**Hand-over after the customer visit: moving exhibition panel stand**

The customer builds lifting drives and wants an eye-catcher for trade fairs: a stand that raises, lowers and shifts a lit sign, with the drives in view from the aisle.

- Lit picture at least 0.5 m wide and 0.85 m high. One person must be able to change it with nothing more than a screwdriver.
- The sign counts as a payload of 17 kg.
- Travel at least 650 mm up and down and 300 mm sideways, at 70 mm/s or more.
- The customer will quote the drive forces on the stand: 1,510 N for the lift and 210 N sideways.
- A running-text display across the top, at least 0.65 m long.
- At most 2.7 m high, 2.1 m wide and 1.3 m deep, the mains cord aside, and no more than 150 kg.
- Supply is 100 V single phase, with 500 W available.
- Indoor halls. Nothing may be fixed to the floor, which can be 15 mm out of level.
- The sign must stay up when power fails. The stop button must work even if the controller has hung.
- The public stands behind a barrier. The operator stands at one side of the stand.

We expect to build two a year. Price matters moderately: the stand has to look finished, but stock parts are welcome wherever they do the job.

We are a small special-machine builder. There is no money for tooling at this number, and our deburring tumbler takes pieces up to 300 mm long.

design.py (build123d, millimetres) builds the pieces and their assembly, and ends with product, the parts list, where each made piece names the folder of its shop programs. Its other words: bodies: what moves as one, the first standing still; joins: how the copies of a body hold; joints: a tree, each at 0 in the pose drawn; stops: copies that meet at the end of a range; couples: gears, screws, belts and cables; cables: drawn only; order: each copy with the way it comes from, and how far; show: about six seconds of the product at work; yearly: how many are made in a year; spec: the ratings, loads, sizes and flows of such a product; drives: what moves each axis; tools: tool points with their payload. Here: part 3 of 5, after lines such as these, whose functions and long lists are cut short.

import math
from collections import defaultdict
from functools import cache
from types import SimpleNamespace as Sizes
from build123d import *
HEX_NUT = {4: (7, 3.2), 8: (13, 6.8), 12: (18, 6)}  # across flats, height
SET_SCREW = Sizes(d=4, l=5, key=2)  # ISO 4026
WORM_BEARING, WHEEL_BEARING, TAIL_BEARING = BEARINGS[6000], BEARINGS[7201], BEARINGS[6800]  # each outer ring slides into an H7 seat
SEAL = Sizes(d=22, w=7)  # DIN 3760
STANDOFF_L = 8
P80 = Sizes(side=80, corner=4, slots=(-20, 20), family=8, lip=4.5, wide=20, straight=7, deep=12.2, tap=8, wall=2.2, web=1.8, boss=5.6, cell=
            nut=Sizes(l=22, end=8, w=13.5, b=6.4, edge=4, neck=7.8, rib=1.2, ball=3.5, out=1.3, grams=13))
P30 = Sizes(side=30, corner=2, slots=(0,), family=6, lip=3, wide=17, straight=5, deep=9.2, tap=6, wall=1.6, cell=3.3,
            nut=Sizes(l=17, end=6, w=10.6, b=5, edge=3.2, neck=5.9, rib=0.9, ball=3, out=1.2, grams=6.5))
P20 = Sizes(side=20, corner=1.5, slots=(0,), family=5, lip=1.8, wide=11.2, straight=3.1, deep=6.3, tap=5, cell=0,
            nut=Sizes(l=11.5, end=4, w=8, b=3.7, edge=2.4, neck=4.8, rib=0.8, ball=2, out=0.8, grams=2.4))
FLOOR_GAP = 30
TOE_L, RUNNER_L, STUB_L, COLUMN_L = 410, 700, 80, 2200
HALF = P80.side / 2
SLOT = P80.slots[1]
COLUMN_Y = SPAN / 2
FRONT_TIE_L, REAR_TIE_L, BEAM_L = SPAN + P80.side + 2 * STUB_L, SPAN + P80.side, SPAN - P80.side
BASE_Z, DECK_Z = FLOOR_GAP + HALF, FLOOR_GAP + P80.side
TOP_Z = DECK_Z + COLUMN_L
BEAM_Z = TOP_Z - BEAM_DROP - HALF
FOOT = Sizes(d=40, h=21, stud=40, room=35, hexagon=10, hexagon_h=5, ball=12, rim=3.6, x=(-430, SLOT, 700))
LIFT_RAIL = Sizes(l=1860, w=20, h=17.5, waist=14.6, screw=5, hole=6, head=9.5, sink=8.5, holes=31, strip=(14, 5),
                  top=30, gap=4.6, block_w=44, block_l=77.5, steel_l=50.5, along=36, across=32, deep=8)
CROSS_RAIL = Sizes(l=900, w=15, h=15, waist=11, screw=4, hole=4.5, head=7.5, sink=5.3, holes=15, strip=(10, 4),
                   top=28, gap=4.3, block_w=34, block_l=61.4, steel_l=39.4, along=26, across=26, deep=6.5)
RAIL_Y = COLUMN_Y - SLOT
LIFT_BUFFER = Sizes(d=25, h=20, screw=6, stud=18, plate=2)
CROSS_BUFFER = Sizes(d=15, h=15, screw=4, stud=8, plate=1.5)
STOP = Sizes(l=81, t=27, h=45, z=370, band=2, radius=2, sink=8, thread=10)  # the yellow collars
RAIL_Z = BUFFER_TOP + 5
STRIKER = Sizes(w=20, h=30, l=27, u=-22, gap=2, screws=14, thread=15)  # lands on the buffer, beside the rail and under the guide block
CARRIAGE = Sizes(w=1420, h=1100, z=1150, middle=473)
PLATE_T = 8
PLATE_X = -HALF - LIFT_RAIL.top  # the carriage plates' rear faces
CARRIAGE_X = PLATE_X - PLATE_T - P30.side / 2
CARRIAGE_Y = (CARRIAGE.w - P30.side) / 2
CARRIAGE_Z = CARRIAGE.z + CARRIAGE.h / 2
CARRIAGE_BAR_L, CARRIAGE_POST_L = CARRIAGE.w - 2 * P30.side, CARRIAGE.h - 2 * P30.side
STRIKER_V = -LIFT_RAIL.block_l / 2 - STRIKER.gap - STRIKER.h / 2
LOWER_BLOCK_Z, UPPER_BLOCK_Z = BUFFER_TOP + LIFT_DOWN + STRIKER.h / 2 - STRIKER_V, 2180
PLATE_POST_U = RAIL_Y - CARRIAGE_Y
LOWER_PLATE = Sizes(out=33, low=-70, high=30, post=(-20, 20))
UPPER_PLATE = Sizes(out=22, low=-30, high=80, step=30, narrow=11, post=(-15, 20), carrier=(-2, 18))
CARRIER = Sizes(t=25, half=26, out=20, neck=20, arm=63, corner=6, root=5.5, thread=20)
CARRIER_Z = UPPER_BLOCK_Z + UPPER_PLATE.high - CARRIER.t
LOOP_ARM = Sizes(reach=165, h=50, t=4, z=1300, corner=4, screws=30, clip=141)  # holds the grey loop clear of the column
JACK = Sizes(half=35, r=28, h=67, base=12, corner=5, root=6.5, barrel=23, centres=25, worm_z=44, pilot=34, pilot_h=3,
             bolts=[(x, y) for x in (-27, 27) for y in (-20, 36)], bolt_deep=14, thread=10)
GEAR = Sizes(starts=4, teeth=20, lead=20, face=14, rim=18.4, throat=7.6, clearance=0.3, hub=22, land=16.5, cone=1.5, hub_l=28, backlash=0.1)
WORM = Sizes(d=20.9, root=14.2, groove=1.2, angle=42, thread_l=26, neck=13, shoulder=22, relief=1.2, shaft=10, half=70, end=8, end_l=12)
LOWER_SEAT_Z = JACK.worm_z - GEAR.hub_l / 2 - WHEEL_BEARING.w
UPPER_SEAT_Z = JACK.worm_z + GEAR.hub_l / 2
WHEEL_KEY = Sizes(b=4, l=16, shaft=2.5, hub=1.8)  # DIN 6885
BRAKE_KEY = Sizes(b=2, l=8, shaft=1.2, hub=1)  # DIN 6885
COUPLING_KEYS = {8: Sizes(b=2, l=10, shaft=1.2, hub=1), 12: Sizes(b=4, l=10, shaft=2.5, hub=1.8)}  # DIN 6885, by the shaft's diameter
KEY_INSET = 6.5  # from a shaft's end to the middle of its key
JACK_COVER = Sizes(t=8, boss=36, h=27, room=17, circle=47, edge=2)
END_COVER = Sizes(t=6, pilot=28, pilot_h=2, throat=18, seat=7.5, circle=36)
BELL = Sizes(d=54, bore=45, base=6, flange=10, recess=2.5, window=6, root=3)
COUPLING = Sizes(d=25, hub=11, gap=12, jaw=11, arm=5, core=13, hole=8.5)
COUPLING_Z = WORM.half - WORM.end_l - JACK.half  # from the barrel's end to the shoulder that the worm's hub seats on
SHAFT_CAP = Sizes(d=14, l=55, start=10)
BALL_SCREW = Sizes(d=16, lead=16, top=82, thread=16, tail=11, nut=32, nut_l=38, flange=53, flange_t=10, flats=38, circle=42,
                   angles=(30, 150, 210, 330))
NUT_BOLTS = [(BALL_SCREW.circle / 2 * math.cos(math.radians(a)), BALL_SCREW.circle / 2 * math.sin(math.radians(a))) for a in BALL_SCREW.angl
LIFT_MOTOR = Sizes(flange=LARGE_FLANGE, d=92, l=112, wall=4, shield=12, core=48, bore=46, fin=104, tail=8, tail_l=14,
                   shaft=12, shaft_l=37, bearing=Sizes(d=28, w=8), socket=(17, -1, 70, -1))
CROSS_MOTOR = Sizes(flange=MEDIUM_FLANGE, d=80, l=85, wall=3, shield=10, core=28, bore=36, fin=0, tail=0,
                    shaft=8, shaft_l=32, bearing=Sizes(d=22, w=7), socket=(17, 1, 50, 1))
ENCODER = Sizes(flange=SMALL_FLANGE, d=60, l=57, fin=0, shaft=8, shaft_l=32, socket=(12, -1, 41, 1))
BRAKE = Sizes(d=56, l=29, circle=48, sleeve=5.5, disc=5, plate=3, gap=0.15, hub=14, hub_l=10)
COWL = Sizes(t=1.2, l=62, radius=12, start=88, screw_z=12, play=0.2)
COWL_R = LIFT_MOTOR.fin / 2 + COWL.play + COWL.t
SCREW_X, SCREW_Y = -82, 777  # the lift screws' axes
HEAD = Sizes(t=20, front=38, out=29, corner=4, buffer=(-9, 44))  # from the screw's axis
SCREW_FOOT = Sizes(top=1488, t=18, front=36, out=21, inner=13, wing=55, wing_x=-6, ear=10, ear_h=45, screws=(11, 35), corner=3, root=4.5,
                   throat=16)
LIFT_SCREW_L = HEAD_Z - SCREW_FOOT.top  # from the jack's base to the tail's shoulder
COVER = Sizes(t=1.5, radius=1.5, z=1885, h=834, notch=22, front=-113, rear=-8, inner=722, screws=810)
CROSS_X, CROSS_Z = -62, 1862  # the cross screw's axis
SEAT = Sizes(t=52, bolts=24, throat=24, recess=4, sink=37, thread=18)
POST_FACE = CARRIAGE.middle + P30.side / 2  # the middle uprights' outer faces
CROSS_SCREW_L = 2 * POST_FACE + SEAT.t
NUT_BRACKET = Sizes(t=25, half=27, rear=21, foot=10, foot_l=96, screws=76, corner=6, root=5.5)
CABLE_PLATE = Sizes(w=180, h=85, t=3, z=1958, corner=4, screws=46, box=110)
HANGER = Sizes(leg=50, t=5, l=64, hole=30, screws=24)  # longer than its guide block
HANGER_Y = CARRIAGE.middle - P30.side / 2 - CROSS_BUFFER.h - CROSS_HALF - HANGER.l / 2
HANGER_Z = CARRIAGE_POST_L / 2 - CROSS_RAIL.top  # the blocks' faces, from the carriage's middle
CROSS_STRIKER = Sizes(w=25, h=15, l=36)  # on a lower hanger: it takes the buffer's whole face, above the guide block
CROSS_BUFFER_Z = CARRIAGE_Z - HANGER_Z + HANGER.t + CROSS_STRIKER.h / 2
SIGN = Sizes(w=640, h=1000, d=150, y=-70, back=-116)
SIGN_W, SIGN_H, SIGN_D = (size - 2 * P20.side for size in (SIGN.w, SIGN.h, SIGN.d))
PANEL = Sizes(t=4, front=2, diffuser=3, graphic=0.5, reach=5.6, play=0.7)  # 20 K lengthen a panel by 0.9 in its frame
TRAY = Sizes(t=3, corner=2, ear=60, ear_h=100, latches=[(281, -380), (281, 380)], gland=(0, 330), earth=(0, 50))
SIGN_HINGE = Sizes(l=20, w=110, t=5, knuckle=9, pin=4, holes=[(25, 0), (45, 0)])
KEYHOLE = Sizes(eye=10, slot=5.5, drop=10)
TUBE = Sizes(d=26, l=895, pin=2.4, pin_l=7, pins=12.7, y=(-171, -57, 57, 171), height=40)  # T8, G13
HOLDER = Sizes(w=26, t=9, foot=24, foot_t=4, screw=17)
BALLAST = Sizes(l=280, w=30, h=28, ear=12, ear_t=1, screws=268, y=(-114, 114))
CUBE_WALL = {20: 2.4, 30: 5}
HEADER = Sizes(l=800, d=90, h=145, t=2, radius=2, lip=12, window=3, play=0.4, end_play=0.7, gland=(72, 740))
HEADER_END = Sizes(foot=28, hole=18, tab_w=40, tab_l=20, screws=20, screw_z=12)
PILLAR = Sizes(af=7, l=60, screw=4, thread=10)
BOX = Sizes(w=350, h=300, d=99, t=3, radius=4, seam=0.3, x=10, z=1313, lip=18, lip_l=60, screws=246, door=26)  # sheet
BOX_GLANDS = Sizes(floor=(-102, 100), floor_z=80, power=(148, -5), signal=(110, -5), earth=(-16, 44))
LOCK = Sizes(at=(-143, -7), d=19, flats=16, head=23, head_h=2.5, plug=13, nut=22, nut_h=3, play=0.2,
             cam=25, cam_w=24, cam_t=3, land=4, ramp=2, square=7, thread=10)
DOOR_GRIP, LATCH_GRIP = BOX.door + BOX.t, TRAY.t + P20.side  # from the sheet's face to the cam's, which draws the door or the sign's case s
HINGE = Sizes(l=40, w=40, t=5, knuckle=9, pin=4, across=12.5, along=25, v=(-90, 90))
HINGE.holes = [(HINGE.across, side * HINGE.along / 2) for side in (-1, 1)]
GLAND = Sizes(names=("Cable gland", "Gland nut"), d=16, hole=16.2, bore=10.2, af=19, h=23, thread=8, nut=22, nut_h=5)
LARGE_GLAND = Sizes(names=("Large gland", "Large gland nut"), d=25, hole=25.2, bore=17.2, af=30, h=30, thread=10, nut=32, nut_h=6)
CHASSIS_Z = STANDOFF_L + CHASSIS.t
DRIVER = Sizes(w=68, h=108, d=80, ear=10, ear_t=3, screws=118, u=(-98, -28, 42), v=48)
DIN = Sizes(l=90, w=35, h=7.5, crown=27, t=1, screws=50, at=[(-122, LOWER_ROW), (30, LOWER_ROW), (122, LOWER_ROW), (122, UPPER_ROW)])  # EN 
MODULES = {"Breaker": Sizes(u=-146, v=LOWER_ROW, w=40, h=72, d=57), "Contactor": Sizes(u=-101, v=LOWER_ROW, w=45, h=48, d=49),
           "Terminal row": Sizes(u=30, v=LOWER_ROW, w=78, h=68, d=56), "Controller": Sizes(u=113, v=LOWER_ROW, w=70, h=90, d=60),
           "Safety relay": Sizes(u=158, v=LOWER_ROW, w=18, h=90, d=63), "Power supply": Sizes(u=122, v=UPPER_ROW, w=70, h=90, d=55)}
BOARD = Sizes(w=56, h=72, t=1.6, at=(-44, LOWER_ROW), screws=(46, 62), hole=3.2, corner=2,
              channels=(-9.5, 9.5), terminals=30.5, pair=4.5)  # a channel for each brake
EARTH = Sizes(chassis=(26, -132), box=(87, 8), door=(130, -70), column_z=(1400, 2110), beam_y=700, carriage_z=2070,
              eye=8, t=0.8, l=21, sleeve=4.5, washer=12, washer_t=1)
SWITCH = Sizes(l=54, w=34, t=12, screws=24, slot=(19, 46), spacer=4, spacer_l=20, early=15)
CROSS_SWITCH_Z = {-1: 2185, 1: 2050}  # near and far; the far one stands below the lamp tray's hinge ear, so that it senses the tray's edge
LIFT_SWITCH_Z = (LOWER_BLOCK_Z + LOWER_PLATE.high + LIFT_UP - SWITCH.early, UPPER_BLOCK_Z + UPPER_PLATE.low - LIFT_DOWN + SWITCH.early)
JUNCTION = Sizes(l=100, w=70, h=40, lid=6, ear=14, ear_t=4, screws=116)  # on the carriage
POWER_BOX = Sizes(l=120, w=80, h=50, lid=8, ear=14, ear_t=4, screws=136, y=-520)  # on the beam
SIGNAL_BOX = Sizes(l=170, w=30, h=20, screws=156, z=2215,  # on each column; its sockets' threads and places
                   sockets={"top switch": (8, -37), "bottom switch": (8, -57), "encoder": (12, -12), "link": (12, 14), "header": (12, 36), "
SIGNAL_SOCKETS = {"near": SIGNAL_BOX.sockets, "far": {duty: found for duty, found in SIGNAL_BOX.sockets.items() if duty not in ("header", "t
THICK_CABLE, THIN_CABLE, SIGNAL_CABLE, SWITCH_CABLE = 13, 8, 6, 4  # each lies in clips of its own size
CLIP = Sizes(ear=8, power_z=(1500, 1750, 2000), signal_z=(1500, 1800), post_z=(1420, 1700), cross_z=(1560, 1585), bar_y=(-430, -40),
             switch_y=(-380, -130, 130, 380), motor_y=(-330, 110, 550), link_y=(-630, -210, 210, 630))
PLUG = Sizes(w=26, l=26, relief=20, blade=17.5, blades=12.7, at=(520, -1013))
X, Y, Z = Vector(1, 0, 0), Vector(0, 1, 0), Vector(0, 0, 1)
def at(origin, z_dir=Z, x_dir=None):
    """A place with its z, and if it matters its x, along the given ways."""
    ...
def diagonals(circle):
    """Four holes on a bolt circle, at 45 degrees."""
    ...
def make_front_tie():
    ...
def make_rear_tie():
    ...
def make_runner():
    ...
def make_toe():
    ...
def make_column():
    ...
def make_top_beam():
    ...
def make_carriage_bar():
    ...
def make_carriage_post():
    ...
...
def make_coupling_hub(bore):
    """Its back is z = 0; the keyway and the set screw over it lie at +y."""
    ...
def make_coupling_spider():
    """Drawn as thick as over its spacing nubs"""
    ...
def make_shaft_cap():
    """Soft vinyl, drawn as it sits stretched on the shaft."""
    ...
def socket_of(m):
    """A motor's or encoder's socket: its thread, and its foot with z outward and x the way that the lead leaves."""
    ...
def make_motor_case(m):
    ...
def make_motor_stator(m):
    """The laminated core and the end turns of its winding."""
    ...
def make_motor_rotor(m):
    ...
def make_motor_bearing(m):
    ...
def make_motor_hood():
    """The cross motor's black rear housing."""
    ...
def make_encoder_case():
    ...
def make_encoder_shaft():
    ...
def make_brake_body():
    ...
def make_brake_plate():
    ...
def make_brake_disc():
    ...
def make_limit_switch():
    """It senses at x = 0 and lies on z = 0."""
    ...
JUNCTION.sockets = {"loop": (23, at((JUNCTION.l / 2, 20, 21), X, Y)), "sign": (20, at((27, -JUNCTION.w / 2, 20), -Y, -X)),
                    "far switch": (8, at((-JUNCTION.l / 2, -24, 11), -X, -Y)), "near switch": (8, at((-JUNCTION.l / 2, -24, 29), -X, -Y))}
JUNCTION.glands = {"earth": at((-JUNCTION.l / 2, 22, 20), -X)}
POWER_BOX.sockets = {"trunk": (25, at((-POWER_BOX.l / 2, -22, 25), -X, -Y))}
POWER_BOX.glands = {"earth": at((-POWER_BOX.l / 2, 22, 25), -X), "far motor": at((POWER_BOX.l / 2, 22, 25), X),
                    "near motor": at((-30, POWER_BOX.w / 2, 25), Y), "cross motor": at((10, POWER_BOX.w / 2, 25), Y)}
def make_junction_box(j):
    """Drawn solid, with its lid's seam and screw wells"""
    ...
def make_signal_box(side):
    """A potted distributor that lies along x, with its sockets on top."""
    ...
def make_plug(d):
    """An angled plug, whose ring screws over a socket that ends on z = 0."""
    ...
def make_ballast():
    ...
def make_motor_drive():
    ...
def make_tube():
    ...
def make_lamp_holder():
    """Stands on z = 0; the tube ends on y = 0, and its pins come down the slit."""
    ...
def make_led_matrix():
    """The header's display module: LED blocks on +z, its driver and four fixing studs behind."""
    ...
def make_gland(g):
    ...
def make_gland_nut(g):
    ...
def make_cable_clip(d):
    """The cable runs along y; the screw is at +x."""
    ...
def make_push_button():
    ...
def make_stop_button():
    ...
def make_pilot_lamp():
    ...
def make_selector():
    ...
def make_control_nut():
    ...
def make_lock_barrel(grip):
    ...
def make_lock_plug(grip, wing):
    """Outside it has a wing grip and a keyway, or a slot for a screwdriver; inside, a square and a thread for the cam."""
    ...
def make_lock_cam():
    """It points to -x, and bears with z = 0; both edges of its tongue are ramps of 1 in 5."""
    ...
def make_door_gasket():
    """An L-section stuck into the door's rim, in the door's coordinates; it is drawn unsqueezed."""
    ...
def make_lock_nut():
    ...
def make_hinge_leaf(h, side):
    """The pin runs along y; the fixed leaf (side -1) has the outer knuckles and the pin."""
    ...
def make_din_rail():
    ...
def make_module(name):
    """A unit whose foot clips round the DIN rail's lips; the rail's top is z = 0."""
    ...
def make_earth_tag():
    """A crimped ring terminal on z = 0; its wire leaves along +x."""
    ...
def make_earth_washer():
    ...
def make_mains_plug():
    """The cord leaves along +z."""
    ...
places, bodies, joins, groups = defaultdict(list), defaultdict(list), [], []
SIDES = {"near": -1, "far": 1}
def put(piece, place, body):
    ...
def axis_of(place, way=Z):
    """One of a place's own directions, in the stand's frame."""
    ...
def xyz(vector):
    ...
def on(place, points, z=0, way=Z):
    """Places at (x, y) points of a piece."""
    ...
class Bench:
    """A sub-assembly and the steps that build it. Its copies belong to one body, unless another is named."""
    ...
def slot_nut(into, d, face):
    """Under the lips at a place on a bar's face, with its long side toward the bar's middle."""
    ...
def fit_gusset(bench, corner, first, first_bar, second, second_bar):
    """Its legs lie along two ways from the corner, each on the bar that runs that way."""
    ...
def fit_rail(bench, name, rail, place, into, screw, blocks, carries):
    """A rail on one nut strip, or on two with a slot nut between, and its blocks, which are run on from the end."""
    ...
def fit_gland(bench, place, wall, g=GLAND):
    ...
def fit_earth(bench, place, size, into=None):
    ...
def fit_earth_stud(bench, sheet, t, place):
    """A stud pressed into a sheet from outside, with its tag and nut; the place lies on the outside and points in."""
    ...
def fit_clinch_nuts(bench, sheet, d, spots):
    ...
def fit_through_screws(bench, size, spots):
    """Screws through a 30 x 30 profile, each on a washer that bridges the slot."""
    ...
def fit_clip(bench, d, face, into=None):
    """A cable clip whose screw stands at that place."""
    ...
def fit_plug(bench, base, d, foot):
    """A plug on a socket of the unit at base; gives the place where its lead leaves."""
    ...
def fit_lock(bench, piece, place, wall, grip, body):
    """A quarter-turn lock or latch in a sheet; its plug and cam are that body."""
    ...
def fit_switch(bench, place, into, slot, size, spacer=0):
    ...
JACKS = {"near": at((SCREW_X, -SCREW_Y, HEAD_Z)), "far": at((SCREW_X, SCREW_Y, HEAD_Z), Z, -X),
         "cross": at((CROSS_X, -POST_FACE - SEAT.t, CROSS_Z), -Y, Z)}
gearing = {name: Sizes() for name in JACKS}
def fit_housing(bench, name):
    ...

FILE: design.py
def fit_gearing(bench, name):
    """Fills a housing that stands over its screw's journal. Two angular-contact bearings, face to face, take the thrust both ways."""
    jack, screw, worm = JACKS[name], f"{name} screw", f"{name} worm"
    up, along = axis_of(jack), axis_of(jack, X)
    bench.fit("Grease", jack * Pos(0, 0, LOWER_SEAT_Z + WHEEL_BEARING.w), up, 60)
    key = jack * keyway(WHEEL_KEY, WHEEL_BEARING.bore, JACK.worm_z, -Y)
    bench.fit("Wheel key", key, body=screw, path=[xyz(axis_of(key) * WHEEL_KEY.b), xyz(up * 50)])
    gearing[name].wheel = bench.fit("Worm wheel", jack * at((0, 0, JACK.worm_z), Z, -Y), up, 60, screw)
    bench.bearing(7201, jack * Pos(0, 0, UPPER_SEAT_Z), up, 30, screw)
    for k in range(2):  # the second nut locks the first
        bench.fit("Shaft nut", jack * Pos(0, 0, UPPER_SEAT_Z + WHEEL_BEARING.w + k * HEX_NUT[12][1]), up, 20, screw)
    bench.fit("Shim", jack * Pos(0, 0, UPPER_SEAT_Z + WHEEL_BEARING.w), up, 20)
    bench.fit("Jack cover", jack * Pos(0, 0, JACK.h), up, 30)
    bench.screws("Screw M4x16", on(jack, diagonals(JACK_COVER.circle), JACK.h + JACK_COVER.t))
    # One bearing is pressed up to the worm's shoulder beforehand; for the other, the worm's far end stands on the press's table.
    middle, shaft = jack * at((0, JACK.centres, JACK.worm_z), X, -Y), Bench(f"{name} worm shaft", bench.body)
    gearing[name].worm = shaft.fit("Worm", middle, body=worm)
    for side, holder in ((1, shaft), (-1, bench)):
        seat = jack * jack_end(side) * Pos(0, 0, WORM.shoulder - JACK.half)
        joins.append([holder.bearing(6000, seat, axis_of(seat), 60, worm)[1], gearing[name].worm, "press"])
        if holder is shaft:
            bench.add(shaft, along, 120, lead=GEAR.lead, at=xyz(middle.position))
    for side in (-1, 1):
        end, sealed = jack * jack_end(side), Bench(f"end cover {len(places['End cover']) + 1}", bench.body)
        cover = sealed.fit("End cover", end)
        joins.append([sealed.fit("Lip seal", end * at((0, 0, END_TOP - END_COVER.seat + SEAL.w), -Z), axis_of(end), 15), cover, "press"])
        bench.add(sealed, axis_of(end), 50)
    # More grease is pumped in at the nipple until it shows at the vent, and again every 500 hours.
    for piece, port in zip(("Grease nipple", "Relief vent"), GREASE_PORTS):
        bench.fit_all(piece, [jack * port], 15)


def fit_hub(bench, bore, back, key_z, worm):
    """The key drives the hub; the set screw bears on the key, with thread-locking compound, and only keeps the hub from sliding."""
    key = COUPLING_KEYS[bore]
    bench.fit_all(f"Coupling key {key.b}", [back * keyway(key, bore, key_z, Y)], 10, worm)
    bench.fit_all(f"Coupling hub {bore}", [back], 20, worm)
    bench.fit_all("Set screw", [back * keyway(key, bore, COUPLING.hub / 2, Y) * Pos(0, 0, key.b + SET_SCREW.l)], 15, worm)


def fit_machine(bench, name, side, bell_piece, m, parts):
    """A coupling, a bell and a motor or encoder on one end of a worm; parts lists (piece, z, whether it turns).
    Both hubs are fixed in the open, and their jaws slide together as the machine goes onto its spigot."""
    end, worm = JACKS[name] * jack_end(side), f"{name} worm"
    out, face = axis_of(end), end * Pos(0, 0, END_COVER.t + bell_length(m))
    fit_hub(bench, WORM.end, end * Pos(0, 0, COUPLING_Z), WORM.end_l - KEY_INSET, worm)
    bench.fit("Coupling spider", end * Pos(0, 0, COUPLING_Z + COUPLING.hub), out, 20, worm)
    bench.fit(bell_piece, end * Pos(0, 0, END_COVER.t), out, 50)
    bench.screws("Screw M4x20", on(end, diagonals(END_COVER.circle), END_COVER.t + BELL.base))
    machine = Bench(f"{name} {'encoder' if m is ENCODER else 'motor'}", bench.body)
    copies = machine.step([put(piece, face * Pos(0, 0, z), worm if turns else bench.body) for piece, z, turns in parts])
    fit_hub(machine, m.shaft, face * at((0, 0, COUPLING.hub - m.shaft_l), -Z, -X), COUPLING.hub - KEY_INSET, worm)
    bench.add(machine, out, 60)
    bench.screws({6: "Screw M6x16", 5: "Screw M5x14"}[m.flange.screw], on(face, diagonals(m.flange.circle), m.flange.t))
    return face, copies


def motor_parts(name, m):
    return [(f"{name} motor stator", 0, False), (f"{name} motor rotor", 0, True), (f"{name} motor case", 0, False),
            (f"{name} motor bearing", m.shield - m.bearing.w, False), (f"{name} motor bearing", m.l - m.shield, False)]


def fit_brake(bench, face, worm):
    m, out = LIFT_MOTOR, axis_of(face)
    key, seat = face * keyway(BRAKE_KEY, m.tail, m.l + BRAKE.hub_l / 2, Y), face * Pos(0, 0, m.l)
    bench.fit("Brake key", key, axis_of(key), 10, worm)
    bench.step([put("Brake body", seat, bench.body), put("Brake plate", seat, bench.body), put("Brake disc", seat, worm)], out, 30)
    bench.screws("Screw M3x35", [seat * Rot(0, 0, 90 + 120 * k) * Pos(BRAKE.circle / 2, 0, BRAKE.l) for k in range(3)])
    bench.fit("Brake cowl", face * at((0, 0, COWL.start + COWL.l - COWL.t), -Z), out, 70)
    bench.screws("Black screw M4x8", [face * at((side * COWL_R, 0, COWL.start + COWL.screw_z), X * side) for side in (-1, 1)])


def fit_tail_bearing(bench, place, name):
    """Pressed on the screw's tail; its outer ring floats in the holder, whose face is that place."""
    _, inner = bench.bearing(6800, place * Pos(0, 0, -TAIL_BEARING.w), axis_of(place, -Z), 20, f"{name} screw")
    joins.append([inner, gearing[name].screw, "press"])


# ---- Base, columns and beam
stand = Bench("stand", "frame")
front_tie = stand.bar("Front tie", P80, FRONT_TIE_L, at((0, -FRONT_TIE_L / 2, BASE_Z), Y))
REAR_X = HALF + RUNNER_L
toes = {s: stand.bar("Toe", P80, TOE_L, at((-HALF, s * COLUMN_Y, BASE_Z), -X), -X, 20) for s in SIDES.values()}
runners = {s: stand.bar("Runner", P80, RUNNER_L, at((HALF, s * COLUMN_Y, BASE_Z), X, -Y), X, 20) for s in SIDES.values()}
rear_tie = stand.bar("Rear tie", P80, REAR_TIE_L, at((REAR_X + HALF, -REAR_TIE_L / 2, BASE_Z), Y), X, 20)
columns, lower_buffers = {}, {}
RAIL_MIDDLE = RAIL_Z + LIFT_RAIL.l / 2
for name, s in SIDES.items():
    y = s * COLUMN_Y
    fit_gusset(stand, (-HALF, y + s * HALF, BASE_Z), -X, toes[s], Y * s, front_tie)
    fit_gusset(stand, (HALF, y - s * HALF, BASE_Z), X, runners[s], Y * -s, front_tie)
    fit_gusset(stand, (REAR_X, y - s * HALF, BASE_Z), -X, runners[s], Y * -s, rear_tie)
    for point, out, capped in (((0, s * FRONT_TIE_L / 2), Y * s, front_tie), ((REAR_X + HALF, s * REAR_TIE_L / 2), Y * s, rear_tie),
                               ((-HALF - TOE_L, y), -X, toes[s])):
        joins.append([stand.fit("End cap", at((*point, BASE_Z), out), out, 20), capped.copy, "press"])
    for x, out, under in zip(FOOT.x, (SLOT, 0, SLOT), (toes[s], front_tie, runners[s])):
        place, foot = at((x, y + s * out, FOOT.h)), Bench(f"foot {len(places['Foot stud']) + 1}", "frame")
        foot.step([put("Foot stud", place, "frame"), put("Foot base", place, "frame")])
        foot.fit("Nut M8", place * Pos(0, 0, FLOOR_GAP - FOOT.h - HEX_NUT[8][1]), Z, 25)
        slot_nut(under, 8, at((x, y + s * out, FLOOR_GAP), -Z))
        stand.add(foot, -Z, FOOT.stud)
    # A column is fitted out lying on the bench, where its nut strips stay put; the rail is set straight against a gauge on the column's side.
    column = Bench(f"{name} column", "frame")
    columns[s] = column.bar("Column", P80, COLUMN_L, at((0, y, DECK_Z)))
    fit_rail(column, "Lift", LIFT_RAIL, at((-HALF, s * RAIL_Y, RAIL_MIDDLE), -X, Z), columns[s], "Screw M5x20",
             (LOWER_BLOCK_Z - RAIL_MIDDLE, UPPER_BLOCK_Z - RAIL_MIDDLE), "carriage")
    stop = at((-HALF, y, STOP.z + STOP.h / 2), -X, -Y)
    column.fit("Stop block", stop, -X, 20)
    column.screws("Screw M8x30", on(stop, [(u, 0) for u in P80.slots], STOP.t - STOP.sink), columns[s], STOP.t - STOP.sink)
    lower_buffers[s] = column.fit("Lift buffer", stop * STOP_BUFFER, Z, 25)
    column.fit("Stop band", stop, X, 120)
    column.screws("Button screw M5x10", [stop * end * Pos(0, 0, STOP.band) for end in STOP_ENDS])
    for z in LIFT_SWITCH_Z:
        face = at((-SLOT, s * (COLUMN_Y - HALF), z), Y * -s, X)
        column.fit("Switch spacer", face, axis_of(face), 10)
        fit_switch(column, face * Pos(-SWITCH.slot[1], 0, SWITCH.spacer), columns[s], SWITCH.slot[1], "Screw M4x25", SWITCH.spacer)
    stand.add(column, Z, 20)
    for way, under in ((-X, toes[s]), (X, runners[s]), (-Y, front_tie), (Y, front_tie)):
        fit_gusset(stand, Vector(0, y, DECK_Z) + way * HALF, way, under, Z, columns[s])
beam = stand.bar("Top beam", P80, BEAM_L, at((0, -BEAM_L / 2, BEAM_Z), Y), Z, 100)
for s in SIDES.values():
    fit_gusset(stand, (0, s * BEAM_L / 2, BEAM_Z - HALF), Y * -s, beam, -Z, columns[s])


def plate_place(s, z):
    """A carriage plate, on the guide block at that height."""
    return at((PLATE_X - PLATE_T / 2, s * RAIL_Y, z), X * -s, Y * -s)


def on_plate(s, z, points, face):
    """Places on a carriage plate's front (1) or rear (-1) face."""
    return on(plate_place(s, z), points, face * s * PLATE_T / 2, Z * face * s)


# ---- Lift jacks: each is built and run in on the bench, and goes up whole; its brake then holds the upper plate for the carriage
carriers, upper_buffers, lift_motors, encoders = {}, {}, {}, {}
for name, s in SIDES.items():
    unit, jack, nut = Bench(f"{name} lift jack", "frame"), JACKS[name], at((SCREW_X, s * SCREW_Y, CARRIER_Z))
    gearing[name].screw, gearing[name].nut = unit.step([put("Lift screw", jack, f"{name} screw"), put("Lift nut", nut, "carriage")])
    carriers[s] = unit.fit("Nut carrier", nut * at((0, 0, CARRIER.t / 2), Z * -s), Z, 200, "carriage")
    unit.screws("Screw M4x20", on(nut, NUT_BOLTS, -BALL_SCREW.flange_t, -Z), body="carriage")
    unit.fit("Upper plate", plate_place(s, UPPER_BLOCK_Z), X, 20, "carriage")
    unit.screws("Screw M8x25", on_plate(s, UPPER_BLOCK_Z, CARRIER_SCREWS, -1), body="carriage")
    head, plate = Bench(f"{name} head", "frame"), at((SCREW_X, s * SCREW_Y, TOP_Z + HEAD.t / 2), Z * -s)
    head.fit("Head plate", plate)
    fit_housing(head, name)
    head.screws("Screw M6x30", on(jack, JACK.bolts, -HEAD.t, -Z))
    upper_buffers[s] = head.fit("Lift buffer", plate * at((*HEAD.buffer, s * HEAD.t / 2), Z * s), -Z, 25)
    unit.add(head, Z, 130)
    fit_gearing(unit, name)
    lift_motors[s], gearing[name].motor = fit_machine(unit, name, s, "Large bell", LIFT_MOTOR, motor_parts("Lift", LIFT_MOTOR))
    fit_brake(unit, lift_motors[s], f"{name} worm")
    place = at((SCREW_X, s * SCREW_Y, SCREW_FOOT.top))
    fit_tail_bearing(unit, place, name)
    stand.add(unit, -X, 120)
    stand.screws("Screw M8x40", on(plate, HEAD_SCREWS, -s * HEAD.t / 2, Z * -s))
    stand.screws("Screw M5x14", on_plate(s, UPPER_BLOCK_Z, BLOCK_SCREWS, 1), body="carriage")
    encoders[s], _ = fit_machine(stand, name, -s, "Encoder bell", ENCODER, [("Encoder case", 0, False), ("Encoder shaft", 0, True)])
    stand.fit(f"{name.title()} screw foot", place, -Z, 20)
    stand.screws("Screw M6x20", [place * at((FOOT_REAR - SCREW_FOOT.ear, -s * FOOT_SCREW_Y, -SCREW_FOOT.t - z), -X) for z in SCREW_FOOT.screws],
                 columns[s], SCREW_FOOT.ear)

# ---- Carriage
carriage = Bench("carriage", "carriage")
BAR_Z = (CARRIAGE.h - P30.side) / 2  # the bars' middles, from the carriage's
POST_Z = CARRIAGE.z + P30.side
carriage_bars, carriage_posts, middle_posts, cross_strikers, cross_buffers = {}, {}, {}, {}, {}

for v in (-1, 1):
    z, loaded = CARRIAGE_Z + v * BAR_Z, Bench("upper cross guide" if v > 0 else "lower cross guide", "carriage")
    carriage_bars[v] = loaded.bar("Carriage bar", P30, CARRIAGE_BAR_L, at((CARRIAGE_X, -CARRIAGE_BAR_L / 2, z), Y, X))
    blocks = fit_rail(loaded, "Cross", CROSS_RAIL, at((CARRIAGE_X, 0, z - v * P30.side / 2), Z * -v, Y), carriage_bars[v], "Screw M4x18",
                      (SIGN.y - HANGER_Y, SIGN.y + HANGER_Y), "sign")
    for s, block in zip(SIDES.values(), blocks):
        hanger = at((SIGN.back, block.position.Y, CARRIAGE_Z + v * HANGER_Z), Y * v, X)
        loaded.fit("Hanger", hanger, Z * -v, 20, "sign")
        if v > 0:
            loaded.fit_all("Hanging stud", [hanger * HANGER_STUD], 20, "sign")
        else:
            striker = at((CARRIAGE_X, block.position.Y + s * CROSS_STRIKER_W, CROSS_BUFFER_Z), X, Y * s)
            cross_strikers[s] = loaded.fit("Cross striker", striker, Z, 50, "sign")
        for u, w in HANGER_BLOCK:
            raised = CROSS_STRIKER.h if v < 0 and w * s < 0 else 0
            loaded.screws(f"Screw M4x{10 + raised}", [hanger * at((u, HANGER.t + raised, w), Y)], body="sign")
    carriage.add(loaded, *((Z, 100) if v > 0 else ()))
    if v < 0:
        for s in SIDES.values():
            middle_posts[s] = carriage.bar("Middle post", P30, CARRIAGE_POST_L, at((CARRIAGE_X, s * CARRIAGE.middle, POST_Z)), Z, 30)
    fit_through_screws(carriage, "Button screw M6x45", [at((CARRIAGE_X, s * CARRIAGE.middle, z + v * P30.side / 2), Z * v) for s in SIDES.values()])
for s in SIDES.values():
    cubes = [at((CARRIAGE_X, s * CARRIAGE_Y, CARRIAGE_Z + v * BAR_Z), (Y * -s).cross(Z * -v), Y * -s) for v in (-1, 1)]
    carriage.fit_all("Carriage cube", cubes, 20, way=Y * s)
    carriage_posts[s] = carriage.bar("Carriage post", P30, CARRIAGE_POST_L, at((CARRIAGE_X, s * CARRIAGE_Y, POST_Z)), Y * s, 40)
    for way in (X, Y):
        carriage.fit_all("Button screw M6x20", [cube * at(way * (P30.side / 2 - CUBE_WALL[30]), -way) for cube in cubes], 50)
    inner = at((CARRIAGE_X, s * (CARRIAGE.middle - P30.side / 2), CROSS_BUFFER_Z), Y * -s)
    slot_nut(middle_posts[s], 4, inner)
    cross_buffers[s] = carriage.fit("Cross buffer", inner, Y * -s, 15)
    fit_switch(carriage, at((CARRIAGE_X - SWITCH.slot[0], s * POST_FACE, CROSS_SWITCH_Z[s]), Y * s, X), middle_posts[s], SWITCH.slot[0], "Screw M4x20")

# The cross drive is built whole, and goes on from behind
drive, jack = Bench("cross drive", "carriage"), JACKS["cross"]
bracket = at((CROSS_X, SIGN.y - NUT_BRACKET.t / 2, CROSS_Z), -Y, Z)
gearing["cross"].screw, gearing["cross"].nut = drive.step([put("Cross screw", jack, "cross screw"), put("Cross nut", bracket * Rot(180, 0, 0), "sign")])
drive.fit("Nut bracket", bracket, Y, 620, "sign")
drive.screws("Screw M4x20", on(bracket, NUT_BOLTS, BALL_SCREW.flange_t), body="sign")
seat = Bench("cross jack", "carriage")
seat.fit("Jack seat", jack)
fit_housing(seat, "cross")
seat.fit_all("Screw M6x25", on(jack, JACK.bolts, SEAT.sink - SEAT.t, -Z), 70)
drive.add(seat, -Y, 150)
fit_gearing(drive, "cross")
cross_motor, gearing["cross"].motor = fit_machine(drive, "cross", -1, "Motor bell", CROSS_MOTOR,
                                                  motor_parts("Cross", CROSS_MOTOR) + [("Cross motor hood", CROSS_MOTOR.l, False)])
drive.screws("Screw M4x14", on(jack * jack_end(1), diagonals(END_COVER.circle), END_COVER.t))
joins.append([drive.fit("Shaft cap", jack * jack_end(1) * Pos(0, 0, SHAFT_CAP.start), Z, 40, "cross worm"), gearing["cross"].worm, "press"])
support = at((CROSS_X, POST_FACE, CROSS_Z), -Y, Z)
fit_tail_bearing(drive, support, "cross")
drive.fit("Screw support", support, Y, 20)
carriage.add(drive, X, 120)
fit_through_screws(carriage, "Screw M6x45", on(jack, SEAT_SCREWS, -SEAT.t - P30.side, -Z) + on(support, SEAT_SCREWS, P30.side))

cable_plate = at((CARRIAGE_X + P30.side / 2, -CARRIAGE.middle, CABLE_PLATE.z), X, -Y)
sheet = Bench("cable plate", "carriage")
fit_clinch_nuts(sheet, sheet.fit("Cable plate", cable_plate), 5, on(cable_plate, CABLE_PLATE_BOX, 0, -Z))
carriage.add(sheet, X, 20)
carriage.screws("Button screw M5x10", on(cable_plate, CABLE_PLATE_POST, CABLE_PLATE.t), middle_posts[-1], CABLE_PLATE.t)
carriage_box = cable_plate * Pos(CABLE_PLATE.box - P30.side / 2, 0, CABLE_PLATE.t)
carriage.fit("Junction box", carriage_box, X, 20)
carriage.screws("Button screw M5x10", on(cable_plate, CABLE_PLATE_BOX, CABLE_PLATE.t + JUNCTION.ear_t))
carriage.fit_all("Cable gland", [carriage_box * entry for entry in JUNCTION.glands.values()], 15)
carriage_earth = at((CARRIAGE_X + P30.side / 2, -CARRIAGE.middle, EARTH.carriage_z), X, -Z)
fit_earth(carriage, carriage_earth, "Button screw M4x10", middle_posts[-1])
sheet, loop_arm = Bench("loop arm", "carriage"), at((CARRIAGE_X, P30.side / 2 - CARRIAGE_Y, LOOP_ARM.z), Y, X)
fit_clinch_nuts(sheet, sheet.fit("Loop arm", loop_arm), 4, on(loop_arm, [(LOOP_ARM.clip, 0)], 0, -Z))
fit_clip(sheet, THIN_CABLE, loop_arm * at((LOOP_ARM.clip, 0, LOOP_ARM.t), Z, -X))
carriage.add(sheet, Y, 20)
carriage.screws("Button screw M5x12", on(loop_arm, LOOP_ARM_POST, LOOP_ARM.t), carriage_posts[-1], LOOP_ARM.t)
for heights, way in ((CLIP.post_z, -X), (CLIP.cross_z, X)):  # the grey loop, and the cross motor's
    for z in heights:
        fit_clip(carriage, THIN_CABLE, at((CARRIAGE_X, P30.side / 2 - CARRIAGE_Y, z), Y, way), carriage_posts[-1])
for spots, d, way in ((CLIP.bar_y, THIN_CABLE, -Z), (CLIP.switch_y, SWITCH_CABLE, Z)):  # the sign's lead, and the far switch's
    for y in spots:
        fit_clip(carriage, d, at((CARRIAGE_X + P30.side / 2, y, CARRIAGE_Z + BAR_Z), X, way), carriage_bars[1])
carriage_plugs = {name: fit_plug(carriage, carriage_box, *found) for name, found in JUNCTION.sockets.items()}
cross_plug = fit_plug(carriage, cross_motor, *socket_of(CROSS_MOTOR))

strikers = {}
for s in SIDES.values():
    carriage.fit("Lower plate", plate_place(s, LOWER_BLOCK_Z), X, 20)
    carriage.screws("Screw M5x16", on_plate(s, LOWER_BLOCK_Z, [(PLATE_POST_U, v) for v in LOWER_PLATE.post], -1), carriage_posts[s], PLATE_T)
    strikers[s] = carriage.fit("Striker", plate_place(s, LOWER_BLOCK_Z) * at((STRIKER.u, STRIKER_V, -s * PLATE_T / 2), Z * s), X, 20)
    carriage.screws("Screw M6x20", on_plate(s, LOWER_BLOCK_Z, STRIKER_SCREWS, 1))
stand.add(carriage, -X, 250)
# The near and the lower rail are the datums. The screws of the other two are tightened last, one by one behind the running blocks.
for name, s in SIDES.items():
    stand.screws("Screw M5x16", on_plate(s, UPPER_BLOCK_Z, [(PLATE_POST_U, v) for v in UPPER_PLATE.post], -1), carriage_posts[s], PLATE_T, "carriage")
    stand.screws("Screw M5x14", on_plate(s, LOWER_BLOCK_Z, BLOCK_SCREWS, 1), body="carriage")
    cover = at((COVER.front - COVER.t, s * (COLUMN_Y + HALF + COVER.t), COVER.z), Z * -s)
    stand.fit(f"{name.title()} screw cover", cover, Y * s, 100)
    stand.screws("Black screw M6x12", [cover * at((COVER_SCREW_X, 0, side * COVER.screws / 2), -Y) for side in (-1, 1)], columns[s], COVER.t)

# ---- Sign box
sign = Bench("sign", "sign case")  # the case swings open on the lamp tray, for the tubes and the graphic
SIGN_MIDDLE = Vector(SIGN.back - TRAY.t - SIGN.d / 2, SIGN.y, CARRIAGE_Z)


def sign_point(x, y, z):
    """A point of the sign's frame; -1 and 1 are the middles of its corner cubes."""
    return SIGN_MIDDLE + Vector(x * (SIGN.d - P20.side), y * (SIGN.w - P20.side), z * (SIGN.h - P20.side)) / 2


def sign_bar(x, z):
    return at(sign_point(x, 0, z) - Y * SIGN_W / 2, Y)


def sign_post(x, y):
    return at(sign_point(x, y, 0) - Z * SIGN_H / 2)


def fit_sign_cubes(corners, way):
    cubes = [at(sign_point(x, y, z), X * -x, Y * -y if x * y * z < 0 else Z * -z) for x, y, z in corners]
    sign.fit_all("Sign cube", cubes, 30, way=way)


def fit_cube_screws(corners, axis):
    outs = [axis * Vector(corner).dot(axis) for corner in corners]
    sign.fit_all("Button screw M5x14", [at(sign_point(*corner) - out * (P20.side / 2 - CUBE_WALL[20]), out) for corner, out in zip(corners, outs)], 35)


front = Bench("front sheet", sign.body)
front_sheet = front.fit("Front sheet", at(sign_point(-1, 0, 0), X))
for word, out in (("Short", -Z), ("Short", Z), ("Long", -Y), ("Long", Y)):
    place = at(sign_point(-1, out.Y, out.Z) - out * P20.side / 2, out.cross(X), X)
    joins.append([front.fit(f"{word} glazing strip", place, out, 20), front_sheet, "clamp"])
LOWER_FRONT, UPPER_FRONT = ([(-1, y, z) for y in (-1, 1)] for z in (-1, 1))
REAR_CORNERS = [(1, y, z) for y in (-1, 1) for z in (-1, 1)]
sign.fit("Sign bar", sign_bar(-1, -1))
fit_sign_cubes(LOWER_FRONT, -Z)
fit_cube_screws(LOWER_FRONT, Y)
sign.fit_all("Sign post", [sign_post(-1, y) for y in (-1, 1)], 20)
fit_cube_screws(LOWER_FRONT, Z)
sign.add(front, Z, SIGN.h)
sign.fit("Sign bar", sign_bar(-1, 1), Z, 30)
fit_sign_cubes(UPPER_FRONT, Z)
fit_cube_screws(UPPER_FRONT, Y)
fit_cube_screws(UPPER_FRONT, Z)
sign.fit_all("Sign strut", [at(sign_point(0, -1, z) - X * SIGN_D / 2, X) for z in (-1, 1)], 20)
far_struts = {z: sign.bar("Sign strut", P20, SIGN_D, at(sign_point(0, 1, z) - X * SIGN_D / 2, X), X, 20) for z in (-1, 1)}
fit_cube_screws(LOWER_FRONT + UPPER_FRONT, X)
sign.fit_all("Side panel", [at(sign_point(0, y, 0), Y) for y in (-1, 1)], SIGN.d, way=X)
sign.fit_all("End panel", [at(sign_point(0, 0, z)) for z in (-1, 1)], SIGN.d, way=X)
rear_posts = sign.fit_all("Sign post", [sign_post(1, y) for y in (-1, 1)], 30, way=X)
sign.fit_all("Sign bar", [sign_bar(1, z) for z in (-1, 1)], 30, way=X)
fit_sign_cubes(REAR_CORNERS, X)
for axis in (X, Y, Z):
    fit_cube_screws(REAR_CORNERS, axis)
for piece, x in (("Graphic sheet", PANEL.graphic / 2), ("Diffuser", PANEL.graphic + PANEL.diffuser / 2)):
    sign.fit(piece, at(sign_point(-1, 0, 0) + X * (PANEL.front / 2 + x), X), X, SIGN.d)
tray, tray_leaves = at((SIGN.back, SIGN.y, CARRIAGE_Z), -X, -Y), []
for z, screw in ((-1, "Button screw M4x12"), (1, "Thumb screw")):
    spots = [sign_point(0, 0, z) + Vector(x, y) for x, y in POSTER_CLIPS]
    sign.fit_all("Poster clip", [at(spot - Z * z * PANEL.t / 2, Y * z, X) for spot in spots], 20, way=Z * -z)
    sign.fit_all(screw, [at(spot + Z * z * PANEL.t / 2, Z * z) for spot in spots], 20)
    tray_leaves.append(tray * Pos(-SIGN.w / 2 - SIGN_HINGE.t, z * (SIGN.h - P20.side) / 2, TRAY.t))
    case_leaf = tray_leaves[-1] * at((SIGN_HINGE.t, 0, SIGN_HINGE.t), -X, Z)
    sign.step([put("Case leaf", case_leaf, sign.body), put("Tray leaf", tray_leaves[-1], "sign")], Y, 20)
    sign.screws("Sunk screw M5x10", on(case_leaf, SIGN_HINGE.holes, SIGN_HINGE.t), far_struts[z], SIGN_HINGE.t)

lamps = Bench("lamp tray", "sign")
lamp_tray = lamps.fit("Lamp tray", tray)
fit_clinch_nuts(lamps, lamp_tray, 5, on(tray, TRAY_HANGERS + TRAY_BRACKET, TRAY.t))
fit_clinch_nuts(lamps, lamp_tray, 5, on(tray, TRAY_HINGES, 0, -Z))
fit_clinch_nuts(lamps, lamp_tray, 4, on(tray, TRAY_THREADS, 0, -Z))
holders = lamps.fit_all("Lamp holder", [tray * at((u, side * TUBE.l / 2, TRAY.t), Z, X * side) for u in TUBE.y for side in (-1, 1)], 20)
lamps.screws("Button screw M4x10", on(tray, TRAY_HOLDERS, TRAY.t + HOLDER.foot_t))
lamps.fit_all("Ballast", [tray * at((u, 0, TRAY.t), Z, Y) for u in BALLAST.y], 20)
lamps.screws("Button screw M4x6", on(tray, TRAY_BALLASTS, TRAY.t + BALLAST.ear_t))
fit_gland(lamps, tray * at((*TRAY.gland, 0), -Z), TRAY.t)
tray_earth = tray * at(TRAY.earth, Z, Y)
fit_earth_stud(lamps, lamp_tray, TRAY.t, tray_earth)
tubes = lamps.fit_all("Lamp tube", [tray * at((u, 0, TRAY.t + TUBE.height), Y, Z) for u in TUBE.y], 40, way=-X)
joins += [[tubes[k // 2], holder, "snap"] for k, holder in enumerate(holders)]
latches = {name: tray * at(point, -Z, -X) for name, point in zip(("lower latch", "upper latch"), TRAY.latches)}
latch_units = {name: fit_lock(lamps, "Latch", place, TRAY.t, LATCH_GRIP, name) for name, place in latches.items()}
sign.add(lamps, path=[xyz(Y * 8), xyz(X * 80)])
sign.screws("Sunk screw M5x10", [leaf * Pos(-x, y, SIGN_HINGE.t) for leaf in tray_leaves for x, y in SIGN_HINGE.holes], body="sign")
stand.add(sign, path=[xyz(X * -2), xyz(Z * KEYHOLE.drop), xyz(X * -60)])  # it hangs on the two studs until its screws draw it home
stand.screws("Screw M5x12", on(tray, TRAY_HANGERS, -HANGER.t, -Z), body="sign")
stand.screws("Screw M5x16", on(tray, TRAY_BRACKET, -NUT_BRACKET.foot, -Z), body="sign")

# ---- Header
header, case = Bench("header", "frame"), at((0, HEADER.l / 2, BEAM_Z + HALF), -Y, X)
header.fit("Header case", case)
header_gland = case * HEADER_GLAND
fit_gland(header, header_gland, HEADER.t)
header.fit("Header window", case * at((WINDOW_X, HEADER.h / 2, HEADER.l / 2), -X, Z), Y, HEADER.l + 10)
display = Bench("display", "frame")
display.fit("LED matrix", case * at((MATRIX_X, HEADER.h / 2, HEADER.l / 2), -X, Z))
display.fit_all("Pillar", [case * spot * Pos(0, 0, -HEADER.t - PILLAR.l) for spot in HEADER_PILLARS], 15)
header.add(display, Y, HEADER.l + 10)
header_ends = [at((0, s * HEADER.l / 2, BEAM_Z + HALF), Y * s, X * -s) for s in SIDES.values()]
for name, end in zip(SIDES, header_ends):
    sheet = Bench(f"{name} header end", "frame")
    fit_clinch_nuts(sheet, sheet.fit("Header end", end), 4, [end * spot for spot in TAB_NUTS])
    header.add(sheet, axis_of(end), 30)
header.screws("Button screw M4x8", [case * spot for spot in HEADER_PILLARS + HEADER_SCREWS])
stand.add(header, Z, 30)
stand.screws("Button screw M5x12", [end * at((x, HEADER.t, HEADER_END.hole), Y) for end in header_ends for x in P80.slots], beam, HEADER.t)

# ---- Boxes, clips and plugs on the frame
power_box = at((HALF, POWER_BOX.y, BEAM_Z + SLOT), X, Y)
power_glands = {name: power_box * entry for name, entry in POWER_BOX.glands.items()}
stand.fit("Power box", power_box, X, 20)
stand.screws("Screw M5x14", on(power_box, [(side * POWER_BOX.screws / 2, 0) for side in (-1, 1)], POWER_BOX.ear_t), beam, POWER_BOX.ear_t)
stand.fit_all("Cable gland", power_glands.values(), 12)
signal_plugs = {}
for name, s in SIDES.items():
    place = at((HALF, s * (COLUMN_Y - SLOT), SIGNAL_BOX.z), X, Z)
    stand.fit(f"{name.title()} signal box", place, X, 20)
    stand.screws("Screw M4x30", on(place, [(side * SIGNAL_BOX.screws / 2, 0) for side in (-1, 1)], SIGNAL_BOX.h), columns[s], SIGNAL_BOX.h)
    for duty, (d, x) in SIGNAL_SOCKETS[name].items():
        signal_plugs[s, duty] = fit_plug(stand, place, d, at((x, 0, SIGNAL_BOX.h), Z, Y * (-s if duty == "encoder" else s)))
for slot, heights, d in zip(P80.slots, (CLIP.power_z, CLIP.signal_z), (THICK_CABLE, THIN_CABLE)):
    for z in heights:
        fit_clip(stand, d, at((HALF, slot - COLUMN_Y, z), X, -Y), columns[-1])
for spots, d, side in ((CLIP.motor_y, THIN_CABLE, 1), (CLIP.link_y, SIGNAL_CABLE, -1)):  # the far motor's lead and the signal link run 60 mm apart
    for y in spots:
        fit_clip(stand, d, at((HALF, y, BEAM_Z + side * SLOT), X, Z * -side), beam)
bell_clip = JACKS["near"] * jack_end(-1) * Pos(0, 0, END_COVER.t) * BELL_CLIP_SCREW
fit_clip(stand, THIN_CABLE, bell_clip)
column_earth = at((HALF, SLOT - COLUMN_Y, EARTH.column_z[0]), X, -Z)
far_earth = at((HALF, COLUMN_Y - SLOT, EARTH.column_z[1]), X, -Y)
beam_earth, beam_bond = at((HALF, -EARTH.beam_y, BEAM_Z + SLOT), X, Y), at((HALF, EARTH.beam_y, BEAM_Z - SLOT), X, -Z)
for place, into in ((column_earth, columns[-1]), (far_earth, columns[1]), (beam_earth, beam), (beam_bond, beam)):
    fit_earth(stand, place, "Button screw M4x12", into)
power_plug = fit_plug(stand, power_box, *POWER_BOX.sockets["trunk"])
motor_plugs = {s: fit_plug(stand, face, *socket_of(LIFT_MOTOR)) for s, face in lift_motors.items()}
encoder_plugs = {s: fit_plug(stand, face, *socket_of(ENCODER)) for s, face in encoders.items()}

# ---- Control box
shell, box = Bench("box", "frame"), at((BOX.x, -COLUMN_Y - HALF, BOX.z), -Y, X)
hinges = [box * at((BOX.w / 2, v, BOX.d), X, Z) for v in HINGE.v]


def hinge_holes(side, z, way=Z):
    """The screws' places on the box's (-1) or the door's (1) leaves."""
    return [spot for hinge in hinges for spot in on(hinge, [(side * x, y) for x, y in HINGE.holes], z, way)]


box_body = shell.fit("Box body", box)
fit_clinch_nuts(shell, box_body, 5, hinge_holes(-1, -BOX.t, -Z))
joins += [[post, box_body, "press"] for post in shell.fit_all("Standoff M4", on(box, CHASSIS_SCREWS), 15, way=Y)]
box_earth, chassis_earth = box * at(EARTH.box, Z, -Y), box * at((*EARTH.chassis, CHASSIS_Z))
fit_earth_stud(shell, box_body, BOX.t, box_earth)
floor_glands = [box * at((u, -BOX.h / 2, BOX_GLANDS.floor_z), -Y) for u in BOX_GLANDS.floor]
for place in floor_glands + [box * at(BOX_GLANDS.signal, -Z), box * EARTH_GLAND]:
    fit_gland(shell, place, BOX.t)
fit_gland(shell, box * at(BOX_GLANDS.power, -Z), BOX.t, LARGE_GLAND)
stand.add(shell, -Y, 40)
stand.screws("Button screw M6x14", on(box, BOX_SCREWS, BOX.t), columns[-1], BOX.t)

chassis = Bench("mounting plate", "frame")
mounting_plate = chassis.fit("Mounting plate", box * Pos(0, 0, STANDOFF_L))
joins += [[post, mounting_plate, "press"] for post in chassis.fit_all("Standoff M3", on(box, BOARD_SCREWS, STANDOFF_L), 15, way=Y)]
fit_clinch_nuts(chassis, mounting_plate, 4, on(box, CHASSIS_THREADS, STANDOFF_L, -Z))
chassis.fit("Relay board", box * Pos(*BOARD.at, 2 * STANDOFF_L), -Y, 20)
chassis.screws("Button screw M3x6", on(box, BOARD_SCREWS, 2 * STANDOFF_L + BOARD.t))
chassis.fit_all("Motor drive", [box * at((u, DRIVER.v, CHASSIS_Z), Z, Y) for u in DRIVER.u], 20)
chassis.screws("Button screw M4x8", on(box, DRIVER_SCREWS, CHASSIS_Z + DRIVER.ear_t))
din_rails = dict(zip(DIN.at, chassis.fit_all("DIN rail", on(box, DIN.at, CHASSIS_Z), 20)))
chassis.screws("Button screw M4x6", on(box, DIN_SCREWS, CHASSIS_Z + DIN.t))
for piece, m in MODULES.items():
    rail = min(DIN.at, key=lambda middle: math.dist(middle, (m.u, m.v)))
    joins.append([chassis.fit(piece, box * Pos(m.u, m.v, CHASSIS_Z + DIN.h), -Y, 20), din_rails[rail], "snap"])
fit_earth(chassis, chassis_earth, "Button screw M4x6")
stand.add(chassis, -Y, 120)
stand.screws("Button screw M4x8", on(box, CHASSIS_SCREWS, CHASSIS_Z))

door, DOOR_Z = Bench("door", "door"), BOX.d + BOX.door
box_door = door.fit("Box door", box * at((0, 0, DOOR_Z), -Z))
fit_clinch_nuts(door, box_door, 5, hinge_holes(1, -BOX.t, -Z))
door_earth = box * at((*EARTH.door, DOOR_Z), -Z, -X)
fit_earth_stud(door, box_door, BOX.t, door_earth)
for piece, point in zip(("Start button", "Stop button", "Jog button", "Jog button", "Pilot lamp", "Selector"), BUTTONS):
    door.fit(piece, box * Pos(*point, DOOR_Z), -Y, 60)
door.fit_all("Control nut", on(box, BUTTONS, DOOR_Z - BOX.t, -Z), 60)
lock = box * Pos(*LOCK.at, DOOR_Z)
lock_unit = fit_lock(door, "Lock", lock, BOX.t, DOOR_GRIP, "lock")
door_gasket = door.fit("Door gasket", box * at((0, 0, DOOR_Z), -Z), Y, 40)
joins.append([door_gasket, box_door, "glue"])
for hinge in hinges:
    door.step([put("Door leaf", hinge, "door"), put("Box leaf", hinge, "frame")], X, 20)
door.screws("Sunk screw M5x12", hinge_holes(1, HINGE.t))
stand.add(door, path=[xyz(X * 12), xyz(Y * -60)])
stand.screws("Sunk screw M5x12", hinge_holes(-1, HINGE.t))
plug = at((*PLUG.at, PLUG.w / 2), -X, Y)
stand.fit("Mains plug", plug, Z, 30)


def copies(piece, shape):
    return [place * shape for place in places[piece]]


if __name__ == "__main__":
    assembly = Compound(children=[
        *copies("Front tie", make_front_tie()),  # Front tie
        *copies("Rear tie", make_rear_tie()),  # Rear tie
        *copies("Toe", make_toe()),  # Toe
        *copies("Runner", make_runner()),  # Runner
        *copies("Column", make_column()),  # Column
        *copies("Top beam", make_top_beam()),  # Top beam
        *copies("Lift nut strip", make_lift_nut_strip()),  # Lift nut strip
        *copies("Cross nut strip", make_cross_nut_strip()),  # Cross nut strip
        *copies("Stop block", make_stop_block()),  # Stop block
        *copies("Stop band", make_stop_band()),  # Stop band
        *copies("Switch spacer", make_switch_spacer()),  # Switch spacer
        *copies("Head plate", make_head_plate()),  # Head plate
        *copies("Near screw foot", make_near_screw_foot()),  # Near screw foot
        *copies("Far screw foot", make_far_screw_foot()),  # Far screw foot
        *copies("Near screw cover", make_near_screw_cover()),  # Near screw cover
        *copies("Far screw cover", make_far_screw_cover()),  # Far screw cover
        *copies("Jack housing", make_jack_housing()),  # Jack housing
        *copies("Jack cover", make_jack_cover()),  # Jack cover
        *copies("End cover", make_end_cover()),  # End cover
        *copies("Large bell", make_large_bell()),  # Large bell
        *copies("Motor bell", make_motor_bell()),  # Motor bell
        *copies("Encoder bell", make_encoder_bell()),  # Encoder bell
        *copies("Brake cowl", make_brake_cowl()),  # Brake cowl
        *copies("Carriage bar", make_carriage_bar()),  # Carriage bar
        *copies("Carriage post", make_carriage_post()),  # Carriage post
        *copies("Middle post", make_middle_post()),  # Middle post
        *copies("Lower plate", make_lower_plate()),  # Lower plate
        *copies("Upper plate", make_upper_plate()),  # Upper plate
        *copies("Striker", make_striker()),  # Striker
        *copies("Loop arm", make_loop_arm()),  # Loop arm
        *copies("Nut carrier", make_nut_carrier()),  # Nut carrier
        *copies("Jack seat", make_jack_seat()),  # Jack seat
        *copies("Screw support", make_screw_support()),  # Screw support
        *copies("Nut bracket", make_nut_bracket()),  # Nut bracket
        *copies("Hanger", make_hanger()),  # Hanger
        *copies("Cross striker", make_cross_striker()),  # Cross striker
        *copies("Cable plate", make_cable_plate()),  # Cable plate
        *copies("Sign bar", make_sign_bar()),  # Sign bar
        *copies("Sign post", make_sign_post()),  # Sign post
        *copies("Sign strut", make_sign_strut()),  # Sign strut
        *copies("Front sheet", make_front_sheet()),  # Front sheet
        *copies("Graphic sheet", make_graphic_sheet()),  # Graphic sheet
        *copies("Diffuser", make_diffuser()),  # Diffuser
        *copies("Poster clip", make_poster_clip()),  # Poster clip
        *copies("Side panel", make_side_panel()),  # Side panel
        *copies("End panel", make_end_panel()),  # End panel
        *copies("Lamp tray", make_lamp_tray()),  # Lamp tray
        *copies("Header case", make_header_case()),  # Header case
        *copies("Header end", make_header_end()),  # Header end
        *copies("Header window", make_header_window()),  # Header window
        *copies("Box body", make_box_body()),  # Box body
        *copies("Box door", make_box_door()),  # Box door
        *copies("Mounting plate", make_mounting_plate()),  # Mounting plate
        *copies("Relay board", make_relay_board()),  # Relay board
        *copies("Gusset", make_gusset()),  # Gusset
        *copies("End cap", make_end_cap()),  # End cap
        *copies("Foot stud", make_foot_stud()),  # Foot stud
        *copies("Foot base", make_foot_base()),  # Foot base

        *copies("Carriage cube", make_corner_cube(P30, 2)),  # Carriage cube
        *copies("Sign cube", make_corner_cube(P20, 3)),  # Sign cube
        *copies("Short glazing strip", make_glazing_strip(SIGN_W)),  # Short glazing strip
        *copies("Long glazing strip", make_glazing_strip(SIGN_H)),  # Long glazing strip
        *copies("Lift buffer", make_buffer(LIFT_BUFFER)),  # Lift buffer
        *copies("Cross buffer", make_buffer(CROSS_BUFFER)),  # Cross buffer
        *copies("Lift rail", make_rail(LIFT_RAIL)),  # Lift rail
        *copies("Lift block", make_guide_block(LIFT_RAIL)),  # Lift block
        *copies("Cross rail", make_rail(CROSS_RAIL)),  # Cross rail
        *copies("Cross block", make_guide_block(CROSS_RAIL)),  # Cross block
        *copies("Lift screw", make_ball_screw(LIFT_SCREW_L)),  # Lift screw
        *copies("Lift nut", make_ball_nut()),  # Lift nut
        *copies("Cross screw", make_ball_screw(CROSS_SCREW_L)),  # Cross screw
        *copies("Cross nut", make_ball_nut()),  # Cross nut
        *copies("Worm", make_worm()),  # Worm
        *copies("Worm wheel", make_worm_wheel()),  # Worm wheel
        *copies("Grease", make_grease()),  # Grease
        *copies("Grease nipple", make_grease_nipple()),  # Grease nipple
        *copies("Relief vent", make_relief_vent()),  # Relief vent
        *copies("Shim", make_shim()),  # Shim
        *copies("Wheel key", make_key(WHEEL_KEY)),  # Wheel key
        *copies("Brake key", make_key(BRAKE_KEY)),  # Brake key
        *copies("Lip seal", make_lip_seal()),  # Lip seal
        *copies("Coupling hub 8", make_coupling_hub(8)),  # Coupling hub 8
        *copies("Coupling hub 12", make_coupling_hub(12)),  # Coupling hub 12
        *copies("Coupling spider", make_coupling_spider()),  # Coupling spider
        *copies("Coupling key 2", make_key(COUPLING_KEYS[8])),  # Coupling key 2
        *copies("Coupling key 4", make_key(COUPLING_KEYS[12])),  # Coupling key 4
        *copies("Shaft cap", make_shaft_cap()),  # Shaft cap
        *copies("Switch plug", make_plug(8)),  # Switch plug
        *copies("Signal plug", make_plug(12)),  # Signal plug
        *copies("Signal trunk plug", make_plug(16)),  # Signal trunk plug
        *copies("Lead plug", make_plug(17)),  # Lead plug
        *copies("Sign plug", make_plug(20)),  # Sign plug
        *copies("Loop plug", make_plug(23)),  # Loop plug
        *copies("Power trunk plug", make_plug(25)),  # Power trunk plug
        *copies("Lift motor case", make_motor_case(LIFT_MOTOR)),  # Lift motor case
        *copies("Lift motor stator", make_motor_stator(LIFT_MOTOR)),  # Lift motor stator
        *copies("Lift motor rotor", make_motor_rotor(LIFT_MOTOR)),  # Lift motor rotor
        *copies("Lift motor bearing", make_motor_bearing(LIFT_MOTOR)),  # Lift motor bearing
        *copies("Cross motor case", make_motor_case(CROSS_MOTOR)),  # Cross motor case
        *copies("Cross motor stator", make_motor_stator(CROSS_MOTOR)),  # Cross motor stator
        *copies("Cross motor rotor", make_motor_rotor(CROSS_MOTOR)),  # Cross motor rotor
        *copies("Cross motor bearing", make_motor_bearing(CROSS_MOTOR)),  # Cross motor bearing
        *copies("Cross motor hood", make_motor_hood()),  # Cross motor hood
        *copies("Brake body", make_brake_body()),  # Brake body
        *copies("Brake plate", make_brake_plate()),  # Brake plate
        *copies("Brake disc", make_brake_disc()),  # Brake disc
        *copies("Encoder case", make_encoder_case()),  # Encoder case
        *copies("Encoder shaft", make_encoder_shaft()),  # Encoder shaft
        *copies("Limit switch", make_limit_switch()),  # Limit switch
        *copies("Junction box", make_junction_box(JUNCTION)),  # Junction box
        *copies("Power box", make_junction_box(POWER_BOX)),  # Power box
        *copies("Near signal box", make_signal_box("near")),  # Near signal box
        *copies("Far signal box", make_signal_box("far")),  # Far signal box
        *copies("Cable clip 4", make_cable_clip(SWITCH_CABLE)),  # Cable clip 4
        *copies("Cable clip 6", make_cable_clip(SIGNAL_CABLE)),  # Cable clip 6
        *copies("Cable clip 8", make_cable_clip(THIN_CABLE)),  # Cable clip 8
        *copies("Cable clip 13", make_cable_clip(THICK_CABLE)),  # Cable clip 13
        *copies("Cable gland", make_gland(GLAND)),  # Cable gland
        *copies("Gland nut", make_gland_nut(GLAND)),  # Gland nut
        *copies("Large gland", make_gland(LARGE_GLAND)),  # Large gland
        *copies("Large gland nut", make_gland_nut(LARGE_GLAND)),  # Large gland nut
        *copies("Earth tag", make_earth_tag()),  # Earth tag
        *copies("Earth washer", make_earth_washer()),  # Earth washer
        *copies("Lamp tube", make_tube()),  # Lamp tube
        *copies("Lamp holder", make_lamp_holder()),  # Lamp holder
        *copies("Ballast", make_ballast()),  # Ballast
        *copies("LED matrix", make_led_matrix()),  # LED matrix
        *copies("Motor drive", make_motor_drive()),  # Motor drive
        *copies("DIN rail", make_din_rail()),  # DIN rail
        *copies("Breaker", make_module("Breaker")),  # Breaker
        *copies("Contactor", make_module("Contactor")),  # Contactor
        *copies("Power supply", make_module("Power supply")),  # Power supply
        *copies("Controller", make_module("Controller")),  # Controller
        *copies("Safety relay", make_module("Safety relay")),  # Safety relay
        *copies("Terminal row", make_module("Terminal row")),  # Terminal row
        *copies("Start button", make_push_button()),  # Start button
        *copies("Jog button", make_push_button()),  # Jog button
        *copies("Stop button", make_stop_button()),  # Stop button
        *copies("Pilot lamp", make_pilot_lamp()),  # Pilot lamp
        *copies("Selector", make_selector()),  # Selector
        *copies("Control nut", make_control_nut()),  # Control nut
        *copies("Lock barrel", make_lock_barrel(DOOR_GRIP)),  # Lock barrel
        *copies("Lock plug", make_lock_plug(DOOR_GRIP, wing=True)),  # Lock plug
        *copies("Latch barrel", make_lock_barrel(LATCH_GRIP)),  # Latch barrel
        *copies("Latch plug", make_lock_plug(LATCH_GRIP, wing=False)),  # Latch plug
        *copies("Lock cam", make_lock_cam()),  # Lock cam
        *copies("Lock nut", make_lock_nut()),  # Lock nut
        *copies("Door gasket", make_door_gasket()),  # Door gasket
        *copies("Box leaf", make_hinge_leaf(HINGE, -1)),  # Box leaf
        *copies("Door leaf", make_hinge_leaf(HINGE, 1)),  # Door leaf
        *copies("Tray leaf", make_hinge_leaf(SIGN_HINGE, -1)),  # Tray leaf
        *copies("Case leaf", make_hinge_leaf(SIGN_HINGE, 1)),  # Case leaf
        *copies("Mains plug", make_mains_plug()),  # Mains plug
        *copies("Set screw", make_set_screw()),  # Set screw
        *copies("Thumb screw", make_thumb_screw()),  # Thumb screw
        *copies("Hanging stud", make_hanging_stud()),  # Hanging stud
        *copies("Pillar", make_pillar()),  # Pillar
        *copies("Shaft nut", make_nut(12)),  # Shaft nut
        *copies("Nut M8", make_nut(8)),  # Nut M8
        *copies("Nut M4", make_nut(4)),  # Nut M4
        *copies("Washer", make_washer()),  # Washer
        *copies("Earth stud", make_stud()),  # Earth stud
        *copies("Clinch nut M4", make_clinch_nut(4)),  # Clinch nut M4
        *copies("Clinch nut M5", make_clinch_nut(5)),  # Clinch nut M5
        *copies("Standoff M3", make_standoff(3)),  # Standoff M3
        *copies("Standoff M4", make_standoff(4)),  # Standoff M4
